**Kick-off: hollow-shaft gimbal actuator with built-in motor driver**

A purchasing group of grid operators is tendering for two-axis inspection heads, which carry cameras or small scanning radars on drones and masts. Each axis needs one actuator. We plan for 3,000 a year.

**What it must do**
- Give 0.25 N m continuously at 697 rpm and 0.68 N m at peak, from 16 V DC. Input at the continuous point is 30 W.
- Carry a 0.5 kg payload whose centre of mass lies up to 35 mm off the axis, and a 98 N pull along the axis.
- Turn without end stops or play at the output, and know its angle at power-up.
- Pass an 11 mm cable bundle through the middle.

**What it must fit**
- No more than 52 mm across, 38 mm long and 150 g, electronics included.
- The head's aluminium yoke takes the rear face with four M3 screws on a 27 mm circle. The payload plate takes the output face with four M3 on a 24 mm circle.
- The head's cable ends in an XT30 (2+2) plug with power and CAN. The yoke covers the rear face, so plugs must enter from the side. Set-up needs its own serial port.

**Where it works**
- Air up to 40 °C. The head's shell keeps rain off, but field dust gets in.
- The operators repair in their own workshops. They must be able to change the electronics with hand tools and leave the motor assembled.

**Cost and making**
The tender is decided largely on price, so aim for a unit cost of €90. We have presses, lathes, machining centres, coil winding and an assembly room. Our regular suppliers cover castings, mouldings, sheet metal, circuit boards, magnets, springs, plating and anodising.

---

**What the axis has to hold**

The payload sets the steady load: 0.5 kg × 9.81 × 0.035 m = 0.17 N m, about 70% of the continuous torque. The rest is for cable drag and wind. At 0.25 N m and 697 rpm the shaft gives 18 W, so a 30 W input leaves 12 W for all losses. The 98 N pull needs a stiff path from the output plate to the yoke.

**Gears or no gears**

A 5:1 planetary stage would let a small motor run at 3,485 rpm and 0.05 N m. But it must surround an 11 mm bundle and share 38 mm of length with the electronics, and its teeth need play. A tooth gap of 0.05 mm at 15 mm radius is 0.2 degrees at the output, and the brief allows none. I drive the output directly.

The torque must then come from radius. With the rotor inside, a 52 mm body loses about 1 mm to the housing, 2 mm to the yoke and 6 mm to the slots, which leaves the air gap at 17 mm radius. With the rotor outside it can lie near 23 mm. Torque for a given length goes with radius squared, so the inner rotor gives about half. I take the outer rotor and stop at 46.1 mm across to save mass.

**The motor's numbers**

I choose 24 slots and 28 poles. Their lowest common multiple is 168, so cogging comes in many small steps. Many poles also keep each magnet's flux small, so the steel ring behind them can be 1 mm thick.

Each phase has eight coils of 22 turns in 0.4 mm wire. At about 26.8 mm a turn that is 4.7 m, or 0.67 ohm. A core 1.4 mm shorter, with 26 turns of 0.355 mm wire, would have 0.9 ohm and draw about 31 W when warm, even before iron and board losses. I estimate a flux linkage of 4.74 mWb. Rated current is 1.9 A rms, 2.69 A at its crest: 1.5 × 14 pole pairs × 0.00474 × 2.69 = 0.27 N m. Peak torque takes 5.2 A rms, with some lost to saturation. At 697 rpm the back voltage is 4.8 V and the resistance takes 1.8 V, against the 9.2 V that a 16 V bridge can give each phase.

The core is 40.7 mm across and 9.8 mm long. I take 0.35 mm sheet, as it needs 28 sheets where 0.2 mm would need 49; its iron loss at 163 Hz is still open. At 84,000 sheets a year a progressive die pays, and it can lock the stack as it blanks. The magnets are flat blocks, cheaper than ground arcs. Their corners sit in the ring's 44.1 mm bore, and the air gap is 0.32 mm at the middle of each face.

**A shaft with a hole in it**

A 12 mm bearing would leave a 0.5 mm shaft wall round the bundle, and a thread would cut most of that away. The next size, 15 × 21 × 4 mm, allows a 12.5 mm bore and a 1.24 mm wall, or 0.94 mm at the root of an M15 × 0.5 thread. I use two, shielded against dust, with centres 10.1 mm apart inside the stator's tube.

A collar clamps both inner rings and a 6.1 mm spacer against the shaft's shoulder. The pull then goes from the collar through the rear bearing into a solid rib in the base, with no spring in its way. A wave washer between the rib and the front outer ring takes out the play: 83 N/mm × 0.5 mm = 42 N. Each bearing is pressed by one ring and slides by the other, so no press force crosses the balls. Retaining compound then fixes the sliding seats.

**Finding the angle round an open bore**

The usual magnet on the shaft's end would block the cables. I put a 23 mm ring magnet on the collar and an angle chip on the driver board, 14 mm off the axis. It reads one full turn absolutely and needs no cable.

**Electronics in 12 mm**

The rear cover's depth is a sum: 2.8 mm floor, 0.2 mm clearance, 5.2 mm power socket, 1.0 mm board and 2.8 mm posts make 12.0 mm. Both sockets look out of a window in the side, since the yoke covers the rear. The cover's floor stops the power socket if a plug is pulled rearward, and a post under the board's tongue bears it the other way.

Soldering the motor's wires to the board would be cheapest, but a workshop would then need an iron to change it. An eight-pin strip glued in the base plugs into a socket strip under the board. Each phase has two pins of 3 A for its 5.2 A peak, and a thermistor in the winding has the other two. None of the actuator's own wires crosses the joint.

**Making it for €90**

Die-cast housings would need a tool each, and the bearing seats and the 0.32 mm air gap would still call for turning. At 3,000 a year I turn and mill the base, cover, cap and collar from 6061-T6 bar and anodise them. The base has both bearing seats and the core's seat cut in one chucking, and the cap has its journals and the ring's seat cut in one. The ring is turned from S355 tube and nickel plated, and the spacer is turned from aluminium tube. Bearings, screws and sockets are catalogue types, and the magnets are plain blocks and a plain ring.

**Putting it together and taking it apart**

The rear bearing and the plug go into the base, then the wound core goes on the tube and its wires are soldered to the plug's tails. The cap, front bearing, spacer, ring and magnets make up the bell. It goes over the stator onto the wave washer, and the collar is tightened to 3 N m before the compound sets. Encoder magnet, board and cover follow, and then calibration through the set-up port.

To change the board, a workshop takes the actuator off the yoke, draws the cables out, and undoes four cover screws and four board screws.

**Check against the brief**

- Torque and speed: to be tested; the sums above reach them. Near standstill, peak torque with the winding at 100 °C needs an estimated 6.8 V of the 9.2 V, which leaves room for a sagging supply. A winding of 0.9 ohm would need 9.1 V.
- Input of 30 W: missed until all losses are known to fit. Copper loss at 100 °C is 3 × 1.9² × 0.67 × 1.31 = 9.5 W, which makes 28 W; whether the iron, bearing and board losses fit into the other 2 W must still be worked out. If they don't, the core needs thinner sheet or the bridges need transistors of lower resistance, a change which the model doesn't have.
- Continuous duty at 40 °C: to be tested on the yoke, which must take the heat. The controller lowers the current from 100 °C.
- Payload: to be tested with the torque; it needs 0.17 of the 0.25 N m.
- Pull of 98 N: to be tested. Each mounting screw takes only 25 N, but the thin rear bearing takes the whole pull. I estimate that it shifts the angle reading by 0.06 degrees.
- No end stop, angle at power-up: met by layout.
- No play: to be tested. The 42 N preload takes it out at rest, and a pair fixed like this unloads at about 2.8 × 42 = 118 N, above the 98 N pull. A 20 N washer would let the front bearing unload at 56 N. The stronger washer adds drag, which is to be tested with the play.
- Size: met, 46.1 of 52 mm across and 34.9 of 38 mm long.
- Mass: to be tested. The drawn pieces add up to about 148 g. That leaves only 2 g for the board's chips, capacitors and solder and for the glues, whose mass must be added up before release. If they weigh more, the cover or the cap must lose metal. The first unit gets weighed.
- Bundle: met, every hole that the 11 mm bundle passes is 12.5 mm wide.
- Screw circles: met, four M3 on 27 mm at the rear and four on 24 mm at the output. The threads are only 3.5 mm deep at the rear and 3 mm at the output, and both are open behind. A payload screw that goes about 1.5 mm too far touches the stator and can jam the axis. The model has no stop for it, so the buyer must be asked to limit the screws' reach to 3 mm.
- Plugs from the side and serial port: met. The power socket's leg positions are assumed and must be checked against its drawing before boards are ordered.
- Dust: to be tested, and a weak spot. There are no seals, only bearing shields and a running gap, and the window and the cable hole are open to the board. A plain running gap of 0.5 mm would pass grains that can jam in the 0.32 mm air gap. So the rotor's ring reaches 0.7 mm over a step in the base, with 0.25 mm round it, and keeps such grains out; finer dust still gets in. A lip standing up from the base would do the same, but would bar the soldering iron from the plug's tails. The board gets a coat of lacquer, with its sockets and screw lands masked. If the test shows harm, the window needs a gasket round the plugs and the cable hole a sleeve; neither is drawn.
- Board change with hand tools: met. The encoder must be calibrated again afterwards, and taking the bell off needs heat.
- Cost of €90: not costed; the prices of parts, machining and assembly must be added up before the tender. Bar stock without casting tools, 0.35 mm sheet, flat magnets and catalogue bearings serve it.

There is no brake, so the axis turns freely without power.

design.py (build123d, millimetres) builds the pieces and their assembly, and ends with product, the parts list, where each made piece names the folder of its shop programs. Its other words: bodies: what moves as one, the first standing still; joins: how the copies of a body hold; joints: a tree, each at 0 in the pose drawn; flexible: thin and springy; cables: drawn only; order: each copy with the way it comes from, and how far; show: about six seconds of the product at work; stands: false if it is held, hung or bolted down; mounted: what a wall, door or bench holds; in_place: wound, tied or threaded where it sits; yearly: how many are made in a year; spec: the ratings, loads, sizes and flows of such a product; drives: what moves each axis; tools: tool points with their payload.

FILE: design.py
"""Hollow-shaft gimbal actuator: a direct-drive outer-rotor motor with its driver under the rear cover.

Pieces are built about the motor's axis: +Z runs from the rear face to the output face, +X looks out of the window.
A name that ends in _AT is a depth from the rear face.
"""
from math import cos, radians, sin, tan

from build123d import *


# Envelope
BODY_D = 46.1
LENGTH = 34.9
BORE_D = 12.5
WALL = 1.0
INSIDE_D = BODY_D - 2 * WALL
EDGE = 0.5
SEAM_EDGE = 0.1
LEAD_IN = 0.3
WINDOW_DIP = 30
GLUE_GAP = 0.04  # on the diameter of a glued seat

# Threads: diameter, pitch
M2, M2_5, M3 = (2.0, 0.4), (2.5, 0.45), (3.0, 0.5)
COLLAR_THREAD = (15.0, 0.5)
MOUTH = 0.3  # a tapped hole's countersink is this much wider than its thread

# Rear cover
COVER_L = 12.0
COVER_FLOOR, FLOOR_D = 2.5, 21.8  # the floor is this thick round the cable hole
SOCKET_STOP_AT = 2.8  # further out it lies 0.2 over the power socket, and stops it when the plug is pulled rearward
FLAT_X = 19.7
HOLE_COUNT, HOLE_START = 4, 45
MOUNT_PCD, MOUNT_DEPTH = 27.0, 3.5
SCREW_PCD, SCREW_HOLE_D = 38.0, 2.7
SINK_D = 5.6
BOSS_W, BOSS_FILLET = 4.8, 2.1
PILOT_L, PILOT_D = 0.5, INSIDE_D - 0.1  # the bosses' ends centre the cover in the base
WINDOW_FLOOR, WINDOW_FLANK = 1.5, 4.8  # the flank is measured from the line of the next screw
WINDOW_BACK = 16.0

# Stator base, measured from its seam with the cover
BASE_AT = COVER_L
FLANGE_L = 4.8
POST_X, POST_Y, POST_D, POST_H = 8.2, 11.5, 4.4, 2.8  # the screws' heads stop an overlong mounting screw 2 above the board
REST_X, REST_D = 15.7, 3.0  # bears the board under the power socket
COLLAR_ROOM_D, COLLAR_ROOM_L = 23.8, 3.0
REAR_SEAT_Z, FRONT_SEAT_Z, RIB_D = 3.3, 13.4, 19.6
GROOVE_W, GROOVE_DEPTH = 0.5, 0.15  # relief at the core's shoulder
SHOULDER_D, SHOULDER_Z = 26.0, 8.4
TUBE_D, TUBE_FLAT = 24.0, 11.5
PLUG_PLAY, PLUG_CORNER, PLUG_HOLE_D = 0.2, 0.75, 1.4  # pocket of the motor's plug, and the holes for its tails
RELIEF_D, RELIEF_L, RELIEF_FILLET = 42.4, 1.8, 1.6  # hollow behind the winding
DUST_STEP_Z, DUST_STEP_D = 3.6, INSIDE_D - 0.5  # the rotor's ring reaches over this step, with 0.25 round it, and keeps grains from the air gap

# Ball bearing 6702ZZ, with C3 play to allow for its fits, and its preload
BEARING_BORE, BEARING_D, BEARING_W = 15.0, 21.0, 4.0
INNER_RING_D, SHIELD_BORE, OUTER_RING_BORE, SHIELD_SUNK, RING_EDGE = 16.9, 17.0, 19.4, 0.2, 0.2
BALL_D, BALL_PLAY = 1.6, 0.01
# Each bearing is pressed by one ring and slides by the other, so no press force crosses the balls.
# The collar clamps both inner rings and the spacer; a pull on the rotor goes through the rear bearing into the rib.
# The wave washer pushes the front outer ring to its preload, and retaining compound then sets it there.
BEARING_PRESS, BEARING_SLIP = 0.01, 0.02
REAR_SEAT_D, FRONT_SEAT_D = BEARING_D - BEARING_PRESS, BEARING_D + BEARING_SLIP
SPACER_BORE, SPACER_L = 15.1, FRONT_SEAT_Z - REAR_SEAT_Z - BEARING_W
ABUTMENT_D = 16.8  # of spacer and collar, which touch the inner rings only
WAVE_BORE, WAVE_D, WAVE_T, WAVES = 17.5, 20.8, 0.35, 3
WAVE_GAP, WAVE_FREE = 0.6, 1.1  # 83 N/mm, 42 N fitted, whatever the bearings' widths
RIB_END_Z = FRONT_SEAT_Z - WAVE_GAP

# Stator core and winding
SLOTS = 24
SHEET_T, SHEETS = 0.35, 28
CORE_L = SHEETS * SHEET_T
CORE_AT = BASE_AT + SHOULDER_Z
CORE_D = 40.7
TOOTH_W, TOOTH_ROOT, TOOTH_SHOE = 1.8, 13.5, 19.5
SLOT_MOUTH, SLOT_CORNER = 1.3, 0.2
LOCKS, LOCK_R, LOCK_D, LOCK_H = 6, 13.1, 0.8, 0.2  # half-sheared pegs that lock each sheet into the next
LOCK_PRESS = 0.01  # the die's hole, and so the peg, is this much wider than the punch's pit
EPOXY_T, EPOXY_BARE = 0.15, 0.15  # its thickness, and the rim left bare at the air gap and the seat
COIL_BUILD, COIL_L = 0.82, 5.5
FIRST_LAYER, SECOND_LAYER_L = 0.44, 4.7  # 12 turns below and 10 on top, which end short of the slot's narrow root
COIL_START = TOOTH_SHOE - EPOXY_T - COIL_L
# 4.74 mWb and 0.67 ohm a phase: 0.25 N m at 1.9 A rms, 0.68 N m at 5.2 A rms, 1330 rpm unloaded.
# The peak takes 5.1 V of the bridge's 9.2 V cold, and 6.8 V with the winding at 100 C.
WIRE_D, TURNS, PHASE_OHMS = 0.4, 22, 0.67
BEAD_D, BEAD_L, BEAD_SUNK = 1.0, 3.0, 0.5  # thermistor in a slot, between coils of two phases
BEAD_R = (TOOTH_W / 2 + EPOXY_T + COIL_BUILD + BEAD_D / 2) / sin(radians(180 / SLOTS))

# Rotor
RUN_GAP = 0.5
RING_AT = BASE_AT + DUST_STEP_Z + RUN_GAP
RING_L = 16.0
RING_PRESS = 0.04  # the ring's plating makes it 0.05; the thin ring bears no more, so it is bonded too
POLES = 28
MAGNET_W, MAGNET_T, MAGNET_L, AIR_GAP = 3.6, 1.3, 10.4, 0.32
MAGNET_AT = CORE_AT + (CORE_L - MAGNET_L) / 2

# Rotor cap with its hollow shaft, measured from the shaft's rear end
SHAFT_AT = 12.0
CAP_L = LENGTH - SHAFT_AT
CAP_EDGE = 1.0
CAP_RIM_Z = RING_AT + RING_L - SHAFT_AT
OUTPUT_PCD, OUTPUT_DEPTH = 24.0, 3.0
REAR_JOURNAL_D, FRONT_JOURNAL_D = BEARING_BORE - BEARING_SLIP, BEARING_BORE + BEARING_PRESS
SHAFT_THREAD_L, SHAFT_STEP_D = 4.0, 16.6
JOURNAL_L = BASE_AT + FRONT_SEAT_Z + BEARING_W - SHAFT_AT
SKIRT_D, SKIRT_BORE = INSIDE_D + RING_PRESS, 41.5
NOTCH_W, NOTCH_Z = MAGNET_W + 0.1, MAGNET_AT + MAGNET_L - SHAFT_AT
BORE_EDGE = 0.2

# Shaft collar and encoder magnet
COLLAR_AT = 10.0
COLLAR_L = BASE_AT + REAR_SEAT_Z - COLLAR_AT
LIP_GAP = 0.4  # the lip stays off the shaft's end, even with the narrowest bearings
COLLAR_LIP = SHAFT_AT - LIP_GAP - COLLAR_AT
COLLAR_D, COLLAR_SEAT_L, COLLAR_NOSE_L = 20.0, 3.8, 0.5  # the seat keeps the magnet 1.0 off the power socket's soldered legs
KEY_SLOT_W, KEY_SLOT_DEPTH = 2.0, 1.0
UNDERCUT_D, UNDERCUT_W = 15.1, 1.0
ENCODER_D, ENCODER_BORE, ENCODER_L = 23.0, 17.0, 3.0
SENSOR_R = 14.0  # the angle chip lies in 58 mT radial and 24 tangential
# A short pilot centres the magnet; an elastic glue line of 0.2 takes up the collar's growth when warm
ENCODER_PILOT_D, ENCODER_PILOT_L, ENCODER_SEAT_D = ENCODER_BORE - 0.1, 0.6, ENCODER_BORE - 0.4

# Driver board, seen from the cover
BOARD_T = 1.0
BOARD_AT = BASE_AT - POST_H
BOARD_D, BOSS_CLEAR, BOARD_CORNER = 42.0, 0.5, 1.0
TONGUE_X, TONGUE_W, TONGUE_CORNER = 20.0, 23.0, 2.0
BOARD_SCREW_HOLE_D = 2.2

# Motor's plug and socket: a pin strip of 2.0 pitch in the base, and its socket strip under the board
STRIP_X, STRIP_PITCH, STRIP_W, STRIP_CORNER = -18.2, 2.0, 2.0, 0.4
STRIP_NETS = ["U", "U", "HEAT_COIL", "V", "V", "GND", "W", "W"]  # two pins a phase, and the thermistor's two
STRIP_L = len(STRIP_NETS) * STRIP_PITCH
PLUG_H, PLUG_PIN_W, PLUG_POST, PLUG_TAIL = 1.5, 0.5, 2.8, 4.0
PLUG_AT = BASE_AT + PILOT_L
STRIP_SOCKET_H, SLEEVE_D, SLEEVE_TAIL_D, SLEEVE_TAIL, STRIP_HOLE_D = 2.8, 1.3, 0.55, 2.2, 0.8

# Power and CAN socket XT30 (2+2), measured from its mouth, between the power pins
XT_Y = 2.1
XT_LEFT, XT_RIGHT, XT_H = -5.4, 8.6, 5.2
XT_SHROUD_L, XT_L, XT_BACK_H = 5.5, 8.3, 4.4
XT_POCKET_W, XT_POCKET_H, XT_POCKET_L, XT_KEY = 9.0, 4.0, 5.0, 1.1
XT_RIB_W, XT_RIB_H = 0.9, 0.7
XT_CAN_Y, XT_CAN_W = 6.5, 3.0
XT_LUG_X, XT_LUG_W, XT_LUG_H = -2.8, 0.7, 2.6
XT_PEG_Y, XT_PEG_D, XT_PEG_HOLE_D = (-5.0, 7.9), 0.8, 1.0
XT_PITCH, XT_PIN_D, XT_PIN_BACK, XT_SLIT = 5.0, 2.0, 0.8, 0.15
XT_LEG_X, XT_LEG_D, XT_LEG_HOLE_D, XT_STUB = -9.4, 1.6, 1.9, 0.6  # the XT30PW's holes, in a row that clears the cable hole
# The CAN pins stand one above the other; their legs come down one behind the other, inside the housing
CAN_PITCH, CAN_PIN_W, CAN_PIN_BACK, CAN_LEG_X, CAN_HOLE_D = 2.0, 0.45, 2.4, -6.8, 0.8

# Set-up socket JST GH, three pins, measured from its mouth
GH_X, GH_Y = 19.6, -7.7
GH_W, GH_H, GH_L = 7.0, 4.25, 4.05
GH_POCKET_W, GH_POCKET_H, GH_POCKET_L, GH_FLOOR = 4.6, 2.1, 3.0, 0.5
GH_LATCH_W, GH_LATCH_H, GH_LATCH_Z, GH_LATCH_PITCH = 1.3, 0.8, 3.4, 1.9
GH_SLOT_W, GH_SLOT_H, GH_SLOT_PITCH = 1.0, 0.4, 5.2
GH_NAIL_W, GH_NAIL_H = 0.3, 2.0
GH_PITCH, GH_BLADE_T, GH_BLADE_H, GH_BLADE_BACK, GH_TAIL = 1.25, 0.2, 0.6, 0.6, 0.9

# Screws: head diameter, head height, key, socket depth, length
COVER_SCREW = (5.3, 1.55, 1.5, 1.1, 16)
BOARD_SCREW = (3.8, 2.0, 1.5, 1.1, 5)

ON_FLOOR = (Align.CENTER, Align.CENTER, Align.MIN)
FROM_TOP = (Align.CENTER, Align.CENTER, Align.MAX)
FROM_MOUTH = (Align.MAX, Align.CENTER, Align.MIN)


def polar(r, angle):
    return r * cos(radians(angle)), r * sin(radians(angle))


def turned(point, angle):
    (x, y), (c, s) = point, polar(1, angle)
    return x * c - y * s, x * s + y * c


HOLE_ANGLES = [HOLE_START + k * 360 / HOLE_COUNT for k in range(HOLE_COUNT)]
POSTS = [(i * POST_X, j * POST_Y) for i, j in ((1, 1), (-1, 1), (-1, -1), (1, -1))]
STRIP_YS = [(STRIP_L - STRIP_PITCH) / 2 - k * STRIP_PITCH for k in range(len(STRIP_NETS))]
STRIP_PINS = [(STRIP_X, y) for y in STRIP_YS]
POWER_LEGS = [(TONGUE_X + XT_LEG_X, XT_Y + k * XT_PITCH / 2) for k in (-1, 1)]
CAN_LEGS = [(TONGUE_X + CAN_LEG_X - k * CAN_PITCH / 2, XT_Y + XT_CAN_Y) for k in (-1, 1)]
PEGS = [(TONGUE_X + XT_LUG_X, XT_Y + y) for y in XT_PEG_Y]


def half_section(*corners):
    """A turned piece's section from (diameter, z) corners; a third number chamfers that corner."""
    with BuildSketch(Plane.XZ) as section:
        Polygon(*[(c[0] / 2, c[1]) for c in corners], align=None)
        for d, z, size in (c for c in corners if len(c) == 3):
            chamfer(section.vertices().sort_by_distance((d / 2, z, 0))[0], size)
    return section.sketch


def boss_outline(from_r, width):
    """Four round-nosed fingers that reach in from the rim, on the lines of the screws."""
    with BuildSketch() as fingers:
        with PolarLocations((from_r + BODY_D / 2) / 2, HOLE_COUNT, HOLE_START):
            SlotCenterToCenter(BODY_D / 2 - from_r, width)
    return fingers.sketch


def room_outline(d, nose_pcd, corner, inset=0.0):
    """A round hollow between four bosses whose noses are centred on nose_pcd; inset moves its wall inward."""
    with BuildSketch() as room:
        Circle(d / 2 - inset)
        add(boss_outline(nose_pcd / 2, BOSS_W + 2 * inset), mode=Mode.SUBTRACT)
        if corner > inset:
            fillet([v for v in room.vertices() if abs(Vector(v).length - d / 2 + inset) < 0.01 and abs(v.Y) > BOSS_W], corner - inset)
    return room.sketch


def window_outline(inset=0.0):
    """A wedge that opens toward +X, its flanks parallel to the lines of the two screws; inset moves its flanks and back inward."""
    apex = (WINDOW_FLANK + inset) / sin(radians(HOLE_START))
    side = [(x, (x - apex) * tan(radians(HOLE_START))) for x in (INSIDE_D / 2, WINDOW_BACK + inset)]
    with BuildSketch() as window:
        Polygon(*side, *[(x, -y) for x, y in reversed(side)], align=None)
        fillet(window.vertices().group_by(Axis.X)[0], BOSS_FILLET - inset)
    return window.sketch


def slot_corners(coat=0.0):
    """One slot of the core, lying along X and open at the rim; coat narrows it all round."""
    half = 180 / SLOTS
    flank, shoe, mouth = TOOTH_W / 2 + coat, TOOTH_SHOE - coat, SLOT_MOUTH / 2 - coat
    side = [turned((TOOTH_ROOT + coat, flank), -half), turned((shoe, flank), -half),
            (shoe / cos(radians(half)) - mouth * tan(radians(half)), -mouth), (CORE_D / 2 + WALL, -mouth)]
    return side + [(x, -y) for x, y in reversed(side)]


def core_outline():
    with BuildSketch() as slot:
        Polygon(*slot_corners(), align=None)
        fillet(slot.vertices().filter_by(lambda v: v.X < CORE_D / 2), SLOT_CORNER)
    with BuildSketch() as outline:
        Circle(TUBE_D / 2)
        with Locations((TUBE_FLAT, 0)):
            Rectangle(TUBE_D, TUBE_D, align=(Align.MIN, Align.CENTER), mode=Mode.SUBTRACT)
        seat = outline.sketch
        Circle(CORE_D / 2, mode=Mode.REPLACE)
        add(seat, mode=Mode.SUBTRACT)
        with PolarLocations(0, SLOTS, 180 / SLOTS):
            add(slot.sketch, mode=Mode.SUBTRACT)
    return outline.sketch


def lock_pegs(d=LOCK_D + LOCK_PRESS):
    with BuildSketch() as pegs:
        with PolarLocations(LOCK_R, LOCKS):
            Circle(d / 2)
    return pegs.sketch


def strip_outline():
    with BuildSketch() as strip:
        Rectangle(STRIP_W, STRIP_L)
        chamfer(strip.vertices(), STRIP_CORNER)
    return strip.sketch


def board_outline():
    with BuildSketch() as outline:
        Circle(BOARD_D / 2)
        with Locations((TONGUE_X, 0)):
            Rectangle(TONGUE_X, TONGUE_W, align=(Align.MAX, Align.CENTER))
            Rectangle(TONGUE_X, TONGUE_W, align=(Align.MIN, Align.CENTER), mode=Mode.SUBTRACT)
        add(boss_outline(SCREW_PCD / 2, BOSS_W + 2 * BOSS_CLEAR), mode=Mode.SUBTRACT)
        with Locations((SCREW_PCD / 2, TONGUE_W / 2 + WALL), (SCREW_PCD / 2, -TONGUE_W / 2 - WALL)):
            Rectangle(2 * (SCREW_PCD / 2 - polar(SCREW_PCD / 2, HOLE_START)[0]), 2 * WALL, mode=Mode.SUBTRACT)
        fillet(outline.vertices().filter_by(lambda v: abs(v.X - TONGUE_X) < 0.01 and abs(v.Y) > TONGUE_W / 2 - 0.01), TONGUE_CORNER)
        fillet(outline.vertices().filter_by(lambda v: abs(Vector(v).length - BOARD_D / 2) < 0.01 and abs(v.Y) > TONGUE_W / 2 + WALL), BOARD_CORNER)
        fillet(outline.vertices().filter_by(lambda v: abs(Vector(v).length - BOARD_D / 2) < 0.01 and v.X < 0 and BOSS_W < abs(v.Y) and abs(abs(v.X) - abs(v.Y)) < BOSS_W), BOARD_CORNER)
    return outline.sketch


def make_rear_cover():
    with BuildPart() as cover:
        Cylinder(BODY_D / 2, COVER_L, align=ON_FLOOR)
        chamfer(cover.edges().filter_by(GeomType.CIRCLE).sort_by(Axis.Z)[-1], SEAM_EDGE)
        with BuildSketch():
            with Locations((FLAT_X, 0)):
                Rectangle(BODY_D, BODY_D, align=(Align.MIN, Align.CENTER))
        extrude(amount=COVER_L, mode=Mode.SUBTRACT)
        chamfer(cover.faces().sort_by(Axis.Z)[0].edges(), EDGE)
        # Hollow for the board; ribs carry the mounting threads
        with BuildSketch(Plane.XY.offset(MOUNT_DEPTH)):
            add(room_outline(INSIDE_D, SCREW_PCD, BOSS_FILLET))
        extrude(amount=COVER_L, mode=Mode.SUBTRACT)
        with BuildSketch(Plane.XY.offset(SOCKET_STOP_AT)):
            add(room_outline(INSIDE_D, MOUNT_PCD, BOSS_FILLET))
        extrude(amount=MOUNT_DEPTH - SOCKET_STOP_AT, mode=Mode.SUBTRACT)
        with BuildSketch(Plane.XY.offset(COVER_FLOOR)):
            Circle(FLOOR_D / 2)
        extrude(amount=SOCKET_STOP_AT - COVER_FLOOR, mode=Mode.SUBTRACT)
        # Pilots on the bosses
        with BuildSketch(Plane.XY.offset(COVER_L)):
            add(boss_outline(SCREW_PCD / 2, BOSS_W))
            Circle(PILOT_D / 2, mode=Mode.INTERSECT)
        extrude(amount=PILOT_L)
        # Window for the sockets
        with BuildSketch(Plane.XY.offset(WINDOW_FLOOR)):
            add(window_outline())
        extrude(amount=COVER_L, mode=Mode.SUBTRACT)
        with Locations(-Plane.XY):
            CounterSinkHole(BORE_D / 2, BORE_D / 2 + EDGE, counter_sink_angle=90)
            with PolarLocations(MOUNT_PCD / 2, HOLE_COUNT, HOLE_START):
                CounterSinkHole(M3[0] / 2, (M3[0] + MOUTH) / 2, counter_sink_angle=90)
            with PolarLocations(SCREW_PCD / 2, HOLE_COUNT, HOLE_START):
                CounterSinkHole(SCREW_HOLE_D / 2, SINK_D / 2, counter_sink_angle=90)
    return cover.part


def make_stator_base():
    tube_end, tube_d = SHOULDER_Z + CORE_L, TUBE_D - GLUE_GAP
    rib_z, groove_d = REAR_SEAT_Z + BEARING_W, tube_d - 2 * GROOVE_DEPTH
    with BuildPart() as base:
        revolve(half_section(
            (COLLAR_ROOM_D, PILOT_L), (INSIDE_D, PILOT_L), (INSIDE_D, 0, BORE_EDGE), (BODY_D, 0, SEAM_EDGE),
            (BODY_D, DUST_STEP_Z, SEAM_EDGE), (DUST_STEP_D, DUST_STEP_Z), (DUST_STEP_D, FLANGE_L, SEAM_EDGE),
            (SHOULDER_D, FLANGE_L), (SHOULDER_D, SHOULDER_Z),
            (groove_d, SHOULDER_Z), (groove_d, SHOULDER_Z + GROOVE_W), (tube_d, SHOULDER_Z + GROOVE_W),
            (tube_d, tube_end, LEAD_IN), (FRONT_SEAT_D, tube_end, LEAD_IN), (FRONT_SEAT_D, RIB_END_Z), (RIB_D, RIB_END_Z),
            (RIB_D, rib_z), (REAR_SEAT_D, rib_z), (REAR_SEAT_D, COLLAR_ROOM_L, LEAD_IN), (COLLAR_ROOM_D, COLLAR_ROOM_L)), Axis.Z)
        # Flat that clocks the core
        with BuildSketch(Plane.XY.offset(SHOULDER_Z)):
            with Locations((TUBE_FLAT - GLUE_GAP / 2, 0)):
                Rectangle(TUBE_D, TUBE_D, align=(Align.MIN, Align.CENTER))
        extrude(amount=CORE_L, mode=Mode.SUBTRACT)
        # Hollow behind the winding, clear of the screws' threads
        with BuildSketch(Plane.XY.offset(FLANGE_L)):
            add(room_outline(RELIEF_D, SCREW_PCD, RELIEF_FILLET))
            Circle(SHOULDER_D / 2, mode=Mode.SUBTRACT)
        extrude(amount=-RELIEF_L, mode=Mode.SUBTRACT)
        # Posts for the board, and the rest under its tongue
        with BuildSketch(Plane.XY.offset(-POST_H)):
            with Locations(*POSTS):
                Circle(POST_D / 2)
            with Locations((REST_X, 0)):
                Circle(REST_D / 2)
        extrude(amount=POST_H + PILOT_L)
        with Locations(-Plane.XY.offset(-POST_H)):
            with Locations(*POSTS):
                CounterSinkHole(M2[0] / 2, (M2[0] + MOUTH) / 2, POST_H + FLANGE_L, counter_sink_angle=90)
        with Locations(-Plane.XY.offset(PILOT_L)):
            with PolarLocations(SCREW_PCD / 2, HOLE_COUNT, HOLE_START):
                CounterSinkHole(M2_5[0] / 2, (M2_5[0] + MOUTH) / 2, FLANGE_L, counter_sink_angle=90)
        # Pocket for the motor's plug, whose tails reach through to the winding
        with BuildSketch(Plane.XY.offset(PILOT_L)):
            with Locations((STRIP_X, 0)):
                RectangleRounded(STRIP_W + PLUG_PLAY, STRIP_L + PLUG_PLAY, PLUG_CORNER)
        extrude(amount=PLUG_H, mode=Mode.SUBTRACT)
        chamfer([e for e in base.edges(Select.LAST) if abs(e.center().Z - PILOT_L) < 0.01], LEAD_IN)
        with BuildSketch():
            with Locations(*STRIP_PINS):
                Circle(PLUG_HOLE_D / 2)
        extrude(amount=FLANGE_L, mode=Mode.SUBTRACT)
    return base.part


def make_lamination():
    with BuildPart() as sheet:
        extrude(core_outline(), SHEET_T)
        extrude(lock_pegs(), SHEET_T + LOCK_H)
        extrude(lock_pegs(LOCK_D), LOCK_H, mode=Mode.SUBTRACT)
    return sheet.part


def make_core_insulation():
    with BuildPart() as coat:
        with BuildSketch(Plane.XY.offset(-EPOXY_T)):
            Circle(CORE_D / 2 - EPOXY_BARE)
            Circle(SHOULDER_D / 2 + EPOXY_BARE, mode=Mode.SUBTRACT)
            with PolarLocations(0, SLOTS, 180 / SLOTS):
                Polygon(*slot_corners(EPOXY_T), align=None, mode=Mode.SUBTRACT)
        extrude(amount=CORE_L + 2 * EPOXY_T)
        extrude(core_outline(), CORE_L, mode=Mode.SUBTRACT)
        extrude(lock_pegs(), CORE_L + LOCK_H, mode=Mode.SUBTRACT)
    return coat.part


def make_coil():
    """Two layers of wire round one tooth, which lies along X; the turns are drawn as one body"""
    wide, long = TOOTH_W + 2 * EPOXY_T, CORE_L + 2 * EPOXY_T
    with BuildPart() as coil:
        with BuildSketch(Plane.YZ):
            RectangleRounded(wide + 2 * FIRST_LAYER, long + 2 * FIRST_LAYER, FIRST_LAYER + EPOXY_T)
        extrude(amount=COIL_L)
        with BuildSketch(Plane.YZ.offset(COIL_L)):
            RectangleRounded(wide + 2 * COIL_BUILD, long + 2 * COIL_BUILD, COIL_BUILD + EPOXY_T)
        extrude(amount=-SECOND_LAYER_L)
        with BuildSketch(Plane.YZ):
            Rectangle(wide, long)
        extrude(amount=COIL_L, mode=Mode.SUBTRACT)
    return coil.part


def make_winding_thermistor():
    with BuildPart() as bead:
        Cylinder(BEAD_D / 2, BEAD_L, align=ON_FLOOR)
        fillet(bead.edges().filter_by(GeomType.CIRCLE), BEAD_D / 3)
    return bead.part


def make_motor_plug():
    with BuildPart() as plug:
        with BuildSketch():
            add(strip_outline())
            with GridLocations(0, STRIP_PITCH, 1, len(STRIP_NETS)):
                Rectangle(PLUG_PIN_W, PLUG_PIN_W, mode=Mode.SUBTRACT)
        extrude(amount=PLUG_H)
    return plug.part


def make_motor_plug_pin():
    """Its origin lies in the plug's rear face."""
    with BuildPart() as pin:
        with Locations((0, 0, -PLUG_POST)):
            Box(PLUG_PIN_W, PLUG_PIN_W, PLUG_POST + PLUG_H + PLUG_TAIL, align=ON_FLOOR)
        chamfer(pin.faces().filter_by(Axis.Z).edges(), PLUG_PIN_W / 4)
    return pin.part


def make_motor_socket():
    with BuildPart() as socket:
        with BuildSketch():
            add(strip_outline())
            with GridLocations(0, STRIP_PITCH, 1, len(STRIP_NETS)):
                Circle(SLEEVE_D / 2, mode=Mode.SUBTRACT)
        extrude(amount=STRIP_SOCKET_H)
    return socket.part


def make_motor_socket_contact():
    """A sleeve with a solder tail; its spring clip is drawn closed on the pin"""
    with BuildPart() as contact:
        Cylinder(SLEEVE_D / 2, STRIP_SOCKET_H, align=ON_FLOOR)
        Cylinder(SLEEVE_TAIL_D / 2, SLEEVE_TAIL, align=FROM_TOP)
        with BuildSketch(Plane.XY.offset(LEAD_IN)):
            Rectangle(PLUG_PIN_W, PLUG_PIN_W)
        extrude(amount=STRIP_SOCKET_H, mode=Mode.SUBTRACT)
        chamfer(contact.faces().sort_by(Axis.Z)[-1].inner_wires()[0].edges(), BORE_EDGE)
    return contact.part


def ball_track(play=0.0):
    with BuildSketch(Plane.XZ) as track:
        with Locations(((BEARING_BORE + BEARING_D) / 4, BEARING_W / 2)):
            Circle(BALL_D / 2 + play)
    return track.sketch


def make_bearing_outer_ring():
    """With its shields, and the row of balls as one ring"""
    with BuildPart() as ring:
        revolve(half_section(
            (OUTER_RING_BORE, 0), (BEARING_D, 0, RING_EDGE), (BEARING_D, BEARING_W, RING_EDGE), (OUTER_RING_BORE, BEARING_W),
            (OUTER_RING_BORE, BEARING_W - SHIELD_SUNK), (SHIELD_BORE, BEARING_W - SHIELD_SUNK), (SHIELD_BORE, SHIELD_SUNK), (OUTER_RING_BORE, SHIELD_SUNK)), Axis.Z)
        revolve(ball_track(), Axis.Z)
    return ring.part


def make_bearing_inner_ring():
    with BuildPart() as ring:
        revolve(half_section((BEARING_BORE, 0, RING_EDGE), (INNER_RING_D, 0), (INNER_RING_D, BEARING_W), (BEARING_BORE, BEARING_W, RING_EDGE)), Axis.Z)
        revolve(ball_track(BALL_PLAY), Axis.Z, mode=Mode.SUBTRACT)
    return ring.part


def make_rotor_cap():
    with BuildPart() as cap:
        revolve(half_section(
            (BORE_D, 0, SEAM_EDGE), (REAR_JOURNAL_D, 0, LEAD_IN), (REAR_JOURNAL_D, JOURNAL_L - BEARING_W - EDGE), (FRONT_JOURNAL_D, JOURNAL_L - BEARING_W),
            (FRONT_JOURNAL_D, JOURNAL_L), (SKIRT_D, JOURNAL_L, LEAD_IN), (SKIRT_D, CAP_RIM_Z),
            (BODY_D, CAP_RIM_Z, SEAM_EDGE), (BODY_D, CAP_L, CAP_EDGE), (BORE_D, CAP_L, EDGE)), Axis.Z)
        # Hollow for the end turns
        with BuildSketch(Plane.XY.offset(JOURNAL_L)):
            Circle(SKIRT_BORE / 2)
            Circle(SHAFT_STEP_D / 2, mode=Mode.SUBTRACT)
        extrude(amount=CAP_L - OUTPUT_DEPTH - JOURNAL_L, mode=Mode.SUBTRACT)
        # Notches that space the magnets
        with BuildSketch(Plane.XY.offset(JOURNAL_L)):
            with PolarLocations(SKIRT_BORE / 2, POLES):
                Rectangle(BODY_D - SKIRT_BORE, NOTCH_W)
        extrude(amount=NOTCH_Z - JOURNAL_L, mode=Mode.SUBTRACT)
        with Locations((0, 0, CAP_L)):
            with PolarLocations(OUTPUT_PCD / 2, HOLE_COUNT, HOLE_START):
                CounterSinkHole(M3[0] / 2, (M3[0] + MOUTH) / 2, OUTPUT_DEPTH, counter_sink_angle=90)
    return cap.part


def make_rotor_ring():
    with BuildPart() as ring:
        revolve(half_section((INSIDE_D, 0, SEAM_EDGE), (BODY_D, 0, SEAM_EDGE), (BODY_D, RING_L, SEAM_EDGE), (INSIDE_D, RING_L, LEAD_IN)), Axis.Z)
    return ring.part


def make_rotor_magnet():
    """Magnetised through its thickness, along X."""
    with BuildPart() as magnet:
        Box(MAGNET_T, MAGNET_W, MAGNET_L, align=(Align.MIN, Align.CENTER, Align.MIN))
    return magnet.part


def make_wave_washer():
    """At its free height, about its middle plane."""
    swing, steps = (WAVE_FREE - WAVE_T) / 2, 12 * WAVES
    rims = [Edge.make_spline([(*polar(d / 2, 360 * k / steps), z + swing * cos(radians(360 * WAVES * k / steps))) for k in range(steps)], periodic=True)
            for d, z in ((WAVE_BORE, -WAVE_T / 2), (WAVE_D, -WAVE_T / 2), (WAVE_D, WAVE_T / 2), (WAVE_BORE, WAVE_T / 2))]
    skin = Shell([Face.make_surface_from_curves(a, b) for a, b in zip(rims, rims[1:] + rims[:1])])
    with BuildPart() as washer:
        add(Solid(skin).fix())
    return washer.part


def make_bearing_spacer():
    with BuildPart() as spacer:
        revolve(half_section((SPACER_BORE, 0, BORE_EDGE), (ABUTMENT_D, 0), (ABUTMENT_D, SPACER_L), (SPACER_BORE, SPACER_L, BORE_EDGE)), Axis.Z)
    return spacer.part


def make_shaft_collar():
    thread_z, pilot_z, nose_z = COLLAR_LIP + UNDERCUT_W, COLLAR_SEAT_L - ENCODER_PILOT_L, COLLAR_L - COLLAR_NOSE_L
    with BuildPart() as collar:
        revolve(half_section(
            (BORE_D, 0, BORE_EDGE), (ENCODER_SEAT_D, 0, LEAD_IN), (ENCODER_SEAT_D, pilot_z - LEAD_IN), (ENCODER_PILOT_D, pilot_z),
            (ENCODER_PILOT_D, COLLAR_SEAT_L), (COLLAR_D, COLLAR_SEAT_L), (COLLAR_D, nose_z, SEAM_EDGE), (ABUTMENT_D, nose_z), (ABUTMENT_D, COLLAR_L, SEAM_EDGE),
            (COLLAR_THREAD[0], COLLAR_L, SEAM_EDGE), (COLLAR_THREAD[0], thread_z), (UNDERCUT_D, thread_z), (UNDERCUT_D, COLLAR_LIP), (BORE_D, COLLAR_LIP, SEAM_EDGE)), Axis.Z)
        # Slots for a ring key, which reaches them inside the magnet
        with BuildSketch():
            Rectangle(KEY_SLOT_W, COLLAR_D)
        extrude(amount=KEY_SLOT_DEPTH, mode=Mode.SUBTRACT)
    return collar.part


def make_encoder_magnet():
    with BuildPart() as magnet:
        Cylinder(ENCODER_D / 2, ENCODER_L, align=ON_FLOOR)
        Hole(ENCODER_BORE / 2)
    return magnet.part


def make_driver_board():
    with BuildPart() as board:
        with BuildSketch():
            add(board_outline())
            for places, d in (([(0, 0)], BORE_D), (POSTS, BOARD_SCREW_HOLE_D), (STRIP_PINS, STRIP_HOLE_D),
                              (POWER_LEGS, XT_LEG_HOLE_D), (CAN_LEGS, CAN_HOLE_D), (PEGS, XT_PEG_HOLE_D)):
                with Locations(*places):
                    Circle(d / 2, mode=Mode.SUBTRACT)
        extrude(amount=BOARD_T)
    return board.part


def can_pin_outline(level):
    """The lower (-1) or upper (1) CAN pin from the side, about the middle of the socket's mouth."""
    x, z, half, foot = CAN_LEG_X - level * CAN_PITCH / 2, level * CAN_PITCH / 2, CAN_PIN_W / 2, -XT_H / 2 - BOARD_T - XT_STUB
    with BuildSketch() as outline:
        Polygon((-CAN_PIN_BACK, z + half), (x - half, z + half), (x - half, foot), (x + half, foot), (x + half, z - half), (-CAN_PIN_BACK, z - half), align=None)
    return outline.sketch


def make_power_socket():
    middle, width = (XT_LEFT + XT_RIGHT) / 2, XT_RIGHT - XT_LEFT
    with BuildPart() as socket:
        with Locations((0, middle)):
            Box(XT_SHROUD_L, width, XT_H, align=FROM_MOUTH)
            Box(XT_L, width, XT_BACK_H, align=FROM_MOUTH)
        with Locations((XT_LUG_X, XT_RIGHT + XT_LUG_W / 2)):
            Box(XT_LUG_W, XT_LUG_W, XT_LUG_H, align=ON_FLOOR)
        with Locations(*[(XT_LUG_X, y) for y in XT_PEG_Y]):
            Cylinder(XT_PEG_D / 2, BOARD_T + XT_STUB, align=FROM_TOP)
        # Keyed pocket of the power pins, and the plain rectangular one of the CAN pair
        with BuildSketch(Plane.YZ.shift_origin((0, 0, XT_H / 2))) as mouth:
            Rectangle(XT_POCKET_W, XT_POCKET_H)
            chamfer(mouth.vertices().group_by(Axis.X)[-1], XT_KEY)
            with Locations((0, -(XT_POCKET_H - XT_RIB_H) / 2)):
                Rectangle(XT_RIB_W, XT_RIB_H, mode=Mode.SUBTRACT)
            with Locations((XT_CAN_Y, 0)):
                Rectangle(XT_CAN_W, XT_POCKET_H)
        extrude(amount=-XT_POCKET_L, mode=Mode.SUBTRACT)
        with BuildSketch(Plane.YZ.shift_origin((0, 0, XT_H / 2))):
            with GridLocations(XT_PITCH, 0, 2, 1):
                Circle(XT_PIN_D / 2)
        extrude(amount=-XT_L, mode=Mode.SUBTRACT)
        # The CAN pins lie in the housing up to their legs
        with BuildSketch(Plane.XZ.shift_origin((0, 0, XT_H / 2)).offset(-XT_CAN_Y)):
            for level in (-1, 1):
                add(can_pin_outline(level))
        extrude(amount=CAN_PIN_W / 2, both=True, mode=Mode.SUBTRACT)
    return socket.part


def make_power_pin():
    """Slit crosswise at its tip; its origin lies in the socket's mouth."""
    with BuildPart() as pin:
        with BuildSketch(Plane.YZ.offset(-XT_PIN_BACK)):
            Circle(XT_PIN_D / 2)
        extrude(amount=XT_LEG_X - XT_PIN_D / 2 + XT_PIN_BACK)
        fillet(pin.edges().sort_by(Axis.X)[-1], XT_PIN_D / 3)
        with BuildSketch(Plane.YZ):
            Rectangle(2 * XT_PIN_D, XT_SLIT)
            Rectangle(XT_SLIT, 2 * XT_PIN_D)
        extrude(amount=XT_PIN_BACK - XT_POCKET_L, mode=Mode.SUBTRACT)
        with Locations((XT_LEG_X, 0)):
            Cylinder(XT_LEG_D / 2, XT_H / 2 + BOARD_T + XT_STUB, align=FROM_TOP)
    return pin.part


def make_can_pin(level):
    with BuildPart() as pin:
        with BuildSketch(Plane.XZ):
            add(can_pin_outline(level))
        extrude(amount=CAN_PIN_W / 2, both=True)
    return pin.part


def make_lower_can_pin():
    return make_can_pin(-1)


def make_upper_can_pin():
    return make_can_pin(1)


def make_setup_contact():
    """A blade in the pocket, and a tail that runs down the socket's back to its pad."""
    top = GH_FLOOR + (GH_POCKET_H + GH_BLADE_H) / 2
    with BuildPart() as contact:
        with BuildSketch(Plane.XZ):
            Polygon((-GH_BLADE_BACK, top), (-GH_L - GH_BLADE_H / 2, top), (-GH_L - GH_BLADE_H / 2, GH_BLADE_T), (-GH_L - GH_TAIL, GH_BLADE_T),
                    (-GH_L - GH_TAIL, 0), (-GH_L, 0), (-GH_L, top - GH_BLADE_H), (-GH_BLADE_BACK, top - GH_BLADE_H), align=None)
        extrude(amount=GH_BLADE_T / 2, both=True)
    return contact.part


def make_setup_socket():
    with BuildPart() as socket:
        Box(GH_L, GH_W, GH_H, align=FROM_MOUTH)
        # Pocket, latch windows, and the steps for the solder nails
        with BuildSketch(Plane.YZ):
            with Locations((0, GH_FLOOR + GH_POCKET_H / 2)):
                Rectangle(GH_POCKET_W, GH_POCKET_H)
            with Locations((0, GH_LATCH_Z)):
                with GridLocations(GH_LATCH_PITCH, 0, 2, 1):
                    Rectangle(GH_LATCH_W, GH_LATCH_H)
                with GridLocations(GH_SLOT_PITCH, 0, 2, 1):
                    Rectangle(GH_SLOT_W, GH_SLOT_H)
            with Locations((0, GH_NAIL_H / 2)), GridLocations(GH_W - GH_NAIL_W, 0, 2, 1):
                Rectangle(GH_NAIL_W, GH_NAIL_H)
        extrude(amount=-GH_POCKET_L, mode=Mode.SUBTRACT)
        with BuildSketch(Plane.YZ):
            with Locations((0, GH_FLOOR + GH_POCKET_H / 2)), GridLocations(GH_PITCH, 0, 3, 1):
                Rectangle(GH_BLADE_T, GH_BLADE_H)
        extrude(amount=-GH_L, mode=Mode.SUBTRACT)
    return socket.part


def make_cover_screw():
    """ISO 10642; the origin is where its cone would reach the countersink's full diameter."""
    head_d, head_h, key, socket_l, length = COVER_SCREW
    with BuildPart() as screw:
        revolve(half_section((0, 0), (head_d, 0), (head_d, (head_d - SINK_D) / 2), (M2_5[0], -head_h), (M2_5[0], -length, M2_5[1] / 2), (0, -length)), Axis.Z)
        with BuildSketch():
            RegularPolygon(key / 2, 6, major_radius=False)
        extrude(amount=-socket_l, mode=Mode.SUBTRACT)
        chamfer(screw.faces().sort_by(Axis.Z)[-1].inner_wires()[0].edges(), SEAM_EDGE)
    return screw.part


def make_board_screw():
    """ISO 4762."""
    head_d, head_h, key, socket_l, length = BOARD_SCREW
    with BuildPart() as screw:
        revolve(half_section((0, head_h), (head_d, head_h, BORE_EDGE), (head_d, 0), (M2[0], 0), (M2[0], -length, M2[1] / 2), (0, -length)), Axis.Z)
        with BuildSketch(Plane.XY.offset(head_h)):
            RegularPolygon(key / 2, 6, major_radius=False)
        extrude(amount=-socket_l, mode=Mode.SUBTRACT)
    return screw.part


MOTOR = Pos(0, 0, BODY_D / 2) * Rot(-90, 0, 0) * Rot(0, 0, WINDOW_DIP)
FLIP = Rot(180, 0, 0)


def depth(z, angle=0):
    return MOTOR * Pos(0, 0, z) * Rot(0, 0, angle)

BOARD = depth(BOARD_AT) * FLIP
POWER_SOCKET = BOARD * Pos(TONGUE_X, XT_Y, BOARD_T)
SETUP_SOCKET = BOARD * Pos(GH_X, GH_Y, BOARD_T)
MOTOR_PLUG, MOTOR_SOCKET = (depth(z) * Pos(STRIP_X, 0) for z in (PLUG_AT, BOARD_AT))
BEAD_ANGLE = 180 - 180 / SLOTS
BEARINGS = [depth(BASE_AT + z) for z in (REAR_SEAT_Z, FRONT_SEAT_Z)]

if __name__ == "__main__":
    lamination, coil, magnet = make_lamination(), make_coil(), make_rotor_magnet()
    outer_ring, inner_ring = make_bearing_outer_ring(), make_bearing_inner_ring()
    power_pin, setup_contact = make_power_pin(), make_setup_contact()
    plug_pin, socket_contact = make_motor_plug_pin(), make_motor_socket_contact()
    cover_screw, board_screw = make_cover_screw(), make_board_screw()
    assembly = Compound(children=[
        depth(BASE_AT) * make_stator_base(),  # Stator base-1
        depth(0) * make_rear_cover(),  # Rear cover-1
        *[depth(0, a) * Pos(SCREW_PCD / 2, 0) * FLIP * Rot(0, 0, -a) * cover_screw for a in HOLE_ANGLES],  # Cover screw
        *[place * outer_ring for place in BEARINGS],  # Bearing outer ring
        *[place * inner_ring for place in BEARINGS],  # Bearing inner ring
        *[depth(CORE_AT + k * SHEET_T) * lamination for k in range(SHEETS)],  # Stator lamination
        depth(CORE_AT) * make_core_insulation(),  # Core insulation-1
        *[depth(CORE_AT + CORE_L / 2, k * 360 / SLOTS) * Pos(COIL_START, 0) * coil for k in range(SLOTS)],  # Stator coil
        depth(CORE_AT + BEAD_SUNK, BEAD_ANGLE) * Pos(BEAD_R, 0) * make_winding_thermistor(),  # Winding thermistor-1
        MOTOR_PLUG * make_motor_plug(),  # Motor plug-1
        *[MOTOR_PLUG * Pos(0, y) * plug_pin for y in STRIP_YS],  # Motor plug pin
        depth(SHAFT_AT) * make_rotor_cap(),  # Rotor cap-1
        depth(RING_AT) * make_rotor_ring(),  # Rotor ring-1
        *[depth(MAGNET_AT, k * 360 / POLES) * Pos(CORE_D / 2 + AIR_GAP, 0) * magnet for k in range(POLES)],  # Rotor magnet
        depth(BASE_AT + RIB_END_Z + WAVE_GAP / 2) * make_wave_washer(),  # Wave washer-1
        depth(BASE_AT + REAR_SEAT_Z + BEARING_W) * make_bearing_spacer(),  # Bearing spacer-1
        depth(COLLAR_AT) * make_shaft_collar(),  # Shaft collar-1
        depth(COLLAR_AT + COLLAR_SEAT_L - ENCODER_L) * make_encoder_magnet(),  # Encoder magnet-1
        BOARD * make_driver_board(),  # Driver board-1
        *[BOARD * Pos(x, y, BOARD_T) * board_screw for x, y in POSTS],  # Board screw
        POWER_SOCKET * make_power_socket(),  # Power socket-1
        *[POWER_SOCKET * Pos(0, k * XT_PITCH / 2, XT_H / 2) * power_pin for k in (-1, 1)],  # Power pin
        POWER_SOCKET * Pos(0, XT_CAN_Y, XT_H / 2) * make_lower_can_pin(),  # Lower CAN pin-1
        POWER_SOCKET * Pos(0, XT_CAN_Y, XT_H / 2) * make_upper_can_pin(),  # Upper CAN pin-1
        SETUP_SOCKET * make_setup_socket(),  # Setup socket-1
        *[SETUP_SOCKET * Pos(0, k * GH_PITCH) * setup_contact for k in (-1, 0, 1)],  # Setup contact
        MOTOR_SOCKET * make_motor_socket(),  # Motor socket-1
        *[MOTOR_SOCKET * Pos(0, y) * socket_contact for y in STRIP_YS],  # Motor socket contact
    ])


def copies(name, count):
    return [f"{name}-{k + 1}" for k in range(count)]


def spot(r, angle, z):
    """A point of the motor in the product's frame."""
    return list((depth(z, angle) * Pos(r, 0)).position)


def thread(size, male, xy, z0, z1):
    return {"male": male, "d": size[0], "pitch": size[1], "from": [*xy, z0], "to": [*xy, z1]}


FORWARD, REARWARD = [0, 1, 0], [0, -1, 0]
WINDING_AT = CORE_AT - EPOXY_T - COIL_BUILD
TOOTH_STEP = 360 / SLOTS
FIRST_TEETH = [SLOTS // 2 + k for k in (-2, 0, 2)]  # where the phases U, V and W begin
LINK_R, LINK_STEP, LINK_RISE = 14.9, 0.8, 1.4  # the wire's crossings behind the coils
LEAD_R, WRAP_BACK, BEAD_LEAD_D = 18.6, 0.8, 0.2


def tail(pin):
    """Where a wire is wrapped on one of the plug's tails."""
    return list((MOTOR_PLUG * Pos(0, STRIP_YS[pin], PLUG_H + PLUG_TAIL - WRAP_BACK)).position)


def phase_leads(tooth, first, second):
    """A phase's own wire, from its first coil to one tail, and on round the next."""
    along = list((Vector(tail(second)) - Vector(tail(first))).normalized())
    return [{"d": WIRE_D, "finish": "copper", "through": through} for through in (
        [["stator", spot(LEAD_R, tooth * TOOTH_STEP, WINDING_AT), REARWARD], ["stator", tail(first), REARWARD]],
        [["stator", tail(first), along], ["stator", tail(second), along]])]


def bead_lead(pin):
    return {"d": BEAD_LEAD_D, "finish": "black rubber", "through": [
        ["stator", spot(BEAD_R, BEAD_ANGLE, CORE_AT + BEAD_SUNK), REARWARD], ["stator", spot(BEAD_R, BEAD_ANGLE, WINDING_AT - BEAD_LEAD_D), REARWARD],
        ["stator", tail(pin), REARWARD]]}


def crossing(first, last, lane):
    """The winding wire on its way from one coil to another."""
    r, start, end = LINK_R + lane * LINK_STEP, first * TOOTH_STEP, last * TOOTH_STEP
    angles = [start + (k + 0.5) * TOOTH_STEP for k in range(last - first)]
    ahead = lambda a: list(Vector(spot(1, a + 90, 0)) - Vector(spot(0, 0, 0)))
    return {"d": WIRE_D, "finish": "copper", "through": [
        ["stator", spot(r, start, WINDING_AT), REARWARD], *[["stator", spot(r, a, WINDING_AT - LINK_RISE), ahead(a)] for a in angles],
        ["stator", spot(r, end, WINDING_AT), FORWARD]]}


# Each phase runs over four pairs of neighbouring teeth; the three ends meet in the star point
PHASES = [[first + pair * SLOTS // 4 + k for pair in range(4) for k in (0, 1)] for first in FIRST_TEETH]
CROSSINGS = [crossing(a, b, lane) for lane, teeth in enumerate(PHASES) for a, b in zip(teeth, teeth[1:])]
STAR_POINT = [crossing(a[-1], b[-1], len(PHASES)) for a, b in zip(PHASES, PHASES[1:])]
PHASE_LEADS = [lead for tooth, pins in zip(FIRST_TEETH, ((0, 1), (3, 4), (7, 6))) for lead in phase_leads(tooth, *pins)]
BEAD_LEADS = [bead_lead(STRIP_NETS.index(name)) for name in ("HEAT_COIL", "GND")]

LAMINATIONS, COILS, MAGNETS = copies("Stator lamination", SHEETS), copies("Stator coil", SLOTS), copies("Rotor magnet", POLES)
BEARING = "shielded ball bearing 6702ZZ C3 15x21x4"
XT30 = "connector Amass XT30PW(2+2)-M, right angle, 15 A, power and CAN"
GH3 = "connector JST SM03B-GHS-TB, 3 pins, 1.25 pitch, 1 A"
PIN_STRIP = "connector, pin strip 1x8, 2.0 pitch, low body, 3 A a pin"
SOCKET_STRIP = "connector, socket strip 1x8, 2.0 pitch, 2.8 high, 3 A a pin"
CAN_PINS = ["Lower CAN pin-1", "Upper CAN pin-1"]
PLUG_PINS, SOCKET_CONTACTS = copies("Motor plug pin", len(STRIP_NETS)), copies("Motor socket contact", len(STRIP_NETS))

product = {
    "name": "Hollow-shaft gimbal actuator GL40 II",
    "yearly": 3000,
    "pieces": {
        "Stator base": {"folder": "stator_base", "material": "aluminium 6061-T6", "finish": "#6c747d anodised aluminium",
                        "threads": [*[thread(M2_5, False, polar(SCREW_PCD / 2, a), PILOT_L, FLANGE_L) for a in HOLE_ANGLES],
                                    *[thread(M2, False, xy, -POST_H, FLANGE_L - RELIEF_L) for xy in POSTS]]},
        "Rear cover": {"folder": "rear_cover", "material": "aluminium 6061-T6", "finish": "#879096 anodised aluminium",
                       "threads": [thread(M3, False, polar(MOUNT_PCD / 2, a), 0, MOUNT_DEPTH) for a in HOLE_ANGLES]},
        "Rotor cap": {"folder": "rotor_cap", "material": "aluminium 6061-T6", "finish": "#555c61 anodised aluminium",
                      "threads": [thread(COLLAR_THREAD, True, (0, 0), 0, SHAFT_THREAD_L),
                                  *[thread(M3, False, polar(OUTPUT_PCD / 2, a), CAP_L, CAP_L - OUTPUT_DEPTH) for a in HOLE_ANGLES]]},
        "Rotor ring": {"folder": "rotor_ring", "material": "structural steel S355", "finish": "#cfd0d6 nickel"},
        "Shaft collar": {"folder": "shaft_collar", "material": "aluminium 6061-T6", "finish": "#a9b3b4 anodised aluminium",
                         "threads": [thread(COLLAR_THREAD, False, (0, 0), COLLAR_L, COLLAR_LIP + UNDERCUT_W)]},
        "Bearing spacer": {"folder": "bearing_spacer", "material": "aluminium 6061-T6", "finish": "aluminium"},
        "Stator lamination": {"folder": "stator_lamination", "material": "electrical steel M270-35A", "finish": "steel"},
        "Driver board": {"folder": "driver_board", "material": "FR4", "finish": "black plastic"},
        "Core insulation": {"bought": "epoxy resin insulation, class H, fused on 0.15 thick", "material": "resin", "finish": "green plastic", "grams": 1.0},
        "Stator coil": {"bought": f"enamelled copper winding wire {WIRE_D}, class H, {TURNS} turns", "material": "copper", "finish": "copper", "grams": 0.66},
        "Winding thermistor": {"bought": "glass bead NTC thermistor 10k, 1.0x3, 250 C, with insulated leads", "material": "glass", "finish": "black paint", "grams": 0.02},
        "Rotor magnet": {"bought": "NdFeB block magnet N45SH 10.4x3.6x1.3, nickel plated", "material": "NdFeB", "finish": "nickel", "grams": 0.37},
        "Encoder magnet": {"bought": "NdFeB ring magnet N42SH 23x17x3, two poles across the diameter, epoxy coated", "material": "NdFeB", "finish": "black paint", "grams": 4.2},
        "Bearing outer ring": {"bought": BEARING, "material": "bearing steel 100Cr6", "finish": "steel", "grams": 2.1},
        "Bearing inner ring": {"bought": BEARING, "material": "bearing steel 100Cr6", "finish": "steel", "grams": 1.2},
        "Wave washer": {"bought": "wave spring washer 17.5x20.8x0.35, three waves", "material": "spring steel", "finish": "blackened steel", "flexible": True, "grams": 0.27},
        "Power socket": {"bought": XT30, "material": "PA6", "finish": "black plastic", "grams": 0.5},
        "Power pin": {"bought": XT30, "material": "brass", "finish": "gold", "grams": 0.3},
        "Lower CAN pin": {"bought": XT30, "material": "brass", "finish": "gold", "grams": 0.01},
        "Upper CAN pin": {"bought": XT30, "material": "brass", "finish": "gold", "grams": 0.02},
        "Motor plug": {"bought": PIN_STRIP, "material": "PA6", "finish": "black plastic", "grams": 0.06},
        "Motor plug pin": {"bought": PIN_STRIP, "material": "phosphor bronze", "finish": "gold", "grams": 0.02},
        "Motor socket": {"bought": SOCKET_STRIP, "material": "PA6", "finish": "black plastic", "grams": 0.08},
        "Motor socket contact": {"bought": SOCKET_STRIP, "material": "brass", "finish": "gold", "grams": 0.03},
        "Setup socket": {"bought": GH3, "material": "PA6", "finish": "#f1eee0 plastic", "grams": 0.15},
        "Setup contact": {"bought": GH3, "material": "phosphor bronze", "finish": "tin", "grams": 0.004},
        "Cover screw": {"bought": "ISO10642 M2.5x16", "finish": "stainless steel"},
        "Board screw": {"bought": "ISO4762 M2x5", "finish": "stainless steel"},
    },
    "bodies": {
        "stator": ["Stator base-1"],
        "rotor": ["Rotor cap-1", "Rotor ring-1", *MAGNETS, *copies("Bearing inner ring", 2), "Bearing spacer-1", "Shaft collar-1", "Encoder magnet-1"],
    },
    "joins": [
        ["Bearing outer ring-1", "Stator base-1", "press"],
        # Retaining compound for 175 C keeps the outer rings fast when the warm tube has grown away from them
        *[[ring, "Stator base-1", "glue"] for ring in copies("Bearing outer ring", 2)],
        *[[sheet, "Stator base-1", "glue"] for sheet in LAMINATIONS],
        *[[a, b, "press"] for a, b in zip(LAMINATIONS, LAMINATIONS[1:])],  # by their pegs, in the die
        ["Core insulation-1", LAMINATIONS[0], "glue"],  # it is fused on all the sheets
        *[[c, "Core insulation-1", "tie"] for c in COILS],  # wound tight, then varnished
        ["Winding thermistor-1", COILS[SLOTS // 2], "glue"],
        ["Motor plug-1", "Stator base-1", "glue"],
        ["Rotor ring-1", "Rotor cap-1", "press"],
        ["Rotor ring-1", "Rotor cap-1", "glue"],  # retaining compound on the seat and its shoulder
        *[[m, "Rotor ring-1", "glue"] for m in MAGNETS],
        ["Bearing inner ring-2", "Rotor cap-1", "press"],
        ["Bearing inner ring-1", "Rotor cap-1", "glue"],  # retaining compound
        ["Shaft collar-1", "Rotor cap-1", "glue"],  # medium thread lock, which the eight screws have too
        ["Encoder magnet-1", "Shaft collar-1", "glue"],  # silicone adhesive
        # The set-up socket is also soldered by two nails in its sides, which aren't drawn
        *[[pin, "Driver board-1", "solder"] for pin in copies("Power pin", 2) + CAN_PINS + copies("Setup contact", 3) + SOCKET_CONTACTS],
    ],
    "joints": [{"name": "output", "type": "hinge", "on": "stator", "moves": "rotor", "at": spot(0, 0, CORE_AT), "axis": FORWARD}],
    # Direct drive: 697 rpm at the rated torque, no brake
    "drives": [{"joint": "output", "by": [LAMINATIONS[SHEETS // 2], MAGNETS[0]], "rated": 0.25, "peak": 0.68, "speed": 697 * 6, "brake": False}],
    "tools": [{"on": "Rotor cap-1", "at": spot(0, 0, LENGTH), "payload_kg": 0.5}],
    # Supply: 16 V DC from outside through the XT30's power pins (J1), 1.9 A rated, 3.5 A at peak torque (4.9 A hot), to the bridges and both regulators.
    # An 8 A fuse (F1) lies ahead of the surge diode, so it opens on a short or a reversed lead.
    # Over 19 V on the bus the controller brakes by shorting the phases, and returns nothing to the supply.
    # Gates: 12 V, 10 mA, from the board's linear regulator, for the three half-bridge drivers.
    # Logic: 3.3 V, 0.1 A, from the board's step-down converter, for the controller, the angle chip, the current amplifiers and CAN.
    # Motor: three half-bridges, 1.9 A rms rated, 5.2 A rms peak, each through two pins of the motor's socket (J3) and plug to its phase.
    # The phases' ends are wrapped and soldered on the plug's tails, and covered with insulating adhesive; their other ends meet in the star point.
    # Heat: the winding's thermistor has two pins of that plug; the controller lowers the current from 100 C and stops at 130 C. A second one lies at the bridges.
    # Encoder: the angle chip on the board's motor side reads the ring magnet; it needs no cable. There is no brake and no fan.
    # Commands: CAN on the XT30's small pins; serial set-up or PWM on the GH socket (J2). A disable command or a cut supply stops the drive.
    # Several axes share the bus, so the board has no terminator: the harness carries 120 ohm at each of its two ends.
    "cables": [*PHASE_LEADS, *BEAD_LEADS, *CROSSINGS, *STAR_POINT],
    "order": [
        {"put": ["Stator base-1"]},
        {"put": ["Bearing outer ring-1", "Bearing inner ring-1"], "from": REARWARD, "travel": 15},
        {"put": ["Motor plug-1", *PLUG_PINS], "from": REARWARD, "travel": 12},
        {"group": "wound core", "steps": [
            # The die stacks the sheets as it blanks them, and the core leaves it in one piece
            {"put": LAMINATIONS[:1]},
            *[{"put": [sheet], "from": FORWARD, "travel": 5} for sheet in LAMINATIONS[1:]],
            {"put": ["Core insulation-1"], "in_place": "poured"},  # sprayed on as powder and baked
            *[{"put": [coil], "in_place": "wound"} for coil in COILS],
            {"put": ["Winding thermistor-1"], "from": REARWARD, "travel": 8}]},
        # The wires are soldered to the plug's tails from the side, while the bell is still off
        {"put": ["@wound core"], "from": FORWARD, "travel": 15},
        {"put": ["Wave washer-1"], "from": FORWARD, "travel": 10},
        {"group": "bell", "steps": [
            {"put": ["Rotor cap-1"]},
            {"put": ["Bearing outer ring-2", "Bearing inner ring-2"], "from": REARWARD, "travel": 20},  # pressed by its inner ring
            {"put": ["Bearing spacer-1"], "from": REARWARD, "travel": 15},
            {"put": ["Rotor ring-1"], "from": REARWARD, "travel": 25},
            {"put": MAGNETS, "from": REARWARD, "travel": 20}]},
        {"put": ["@bell"], "from": FORWARD, "travel": 25},
        {"put": ["Shaft collar-1"], "from": REARWARD, "travel": 10},  # 3 N m, before the retaining compound sets
        {"put": ["Encoder magnet-1"], "from": REARWARD, "travel": 8},
        {"group": "driver", "steps": [
            {"put": ["Driver board-1"]},
            {"put": ["Setup socket-1", *copies("Setup contact", 3)], "from": REARWARD, "travel": 8},
            {"put": ["Power socket-1", *copies("Power pin", 2), *CAN_PINS], "from": REARWARD, "travel": 10},
            {"put": ["Motor socket-1", *SOCKET_CONTACTS], "from": FORWARD, "travel": 8}]},
        # The soldered board is lacquered first, with its sockets and screw lands masked
        {"put": ["@driver"], "from": REARWARD, "travel": 10},
        {"put": copies("Board screw", len(POSTS)), "from": REARWARD, "travel": 12},
        {"put": ["Rear cover-1"], "from": REARWARD, "travel": 15},
        {"put": copies("Cover screw", HOLE_COUNT), "from": REARWARD, "travel": 20},
    ],
    "show": [{"move": {"output": 60}, "seconds": 1}, {"move": {"output": -120}, "seconds": 1.2}, {"move": {"output": 0}, "seconds": 0.8},
             {"move": {"output": 720}, "seconds": 3, "steady": True}],
    "stands": False,
    "mounted": ["Rear cover-1"],
    "spec": {
        "size": [BODY_D, LENGTH, BODY_D], "grams": 148, "volts": 16, "watts": 30,
        "mates": [["Rear cover-1", f"PCD {MOUNT_PCD:g}"], ["Rotor cap-1", f"PCD {OUTPUT_PCD:g}"]],
        "loads": [{"joint": "output", "newton_metres": 0.68}, {"on": "Rotor cap-1", "newtons": 98, "way": FORWARD, "at": spot(0, 0, LENGTH)}],
    },
}
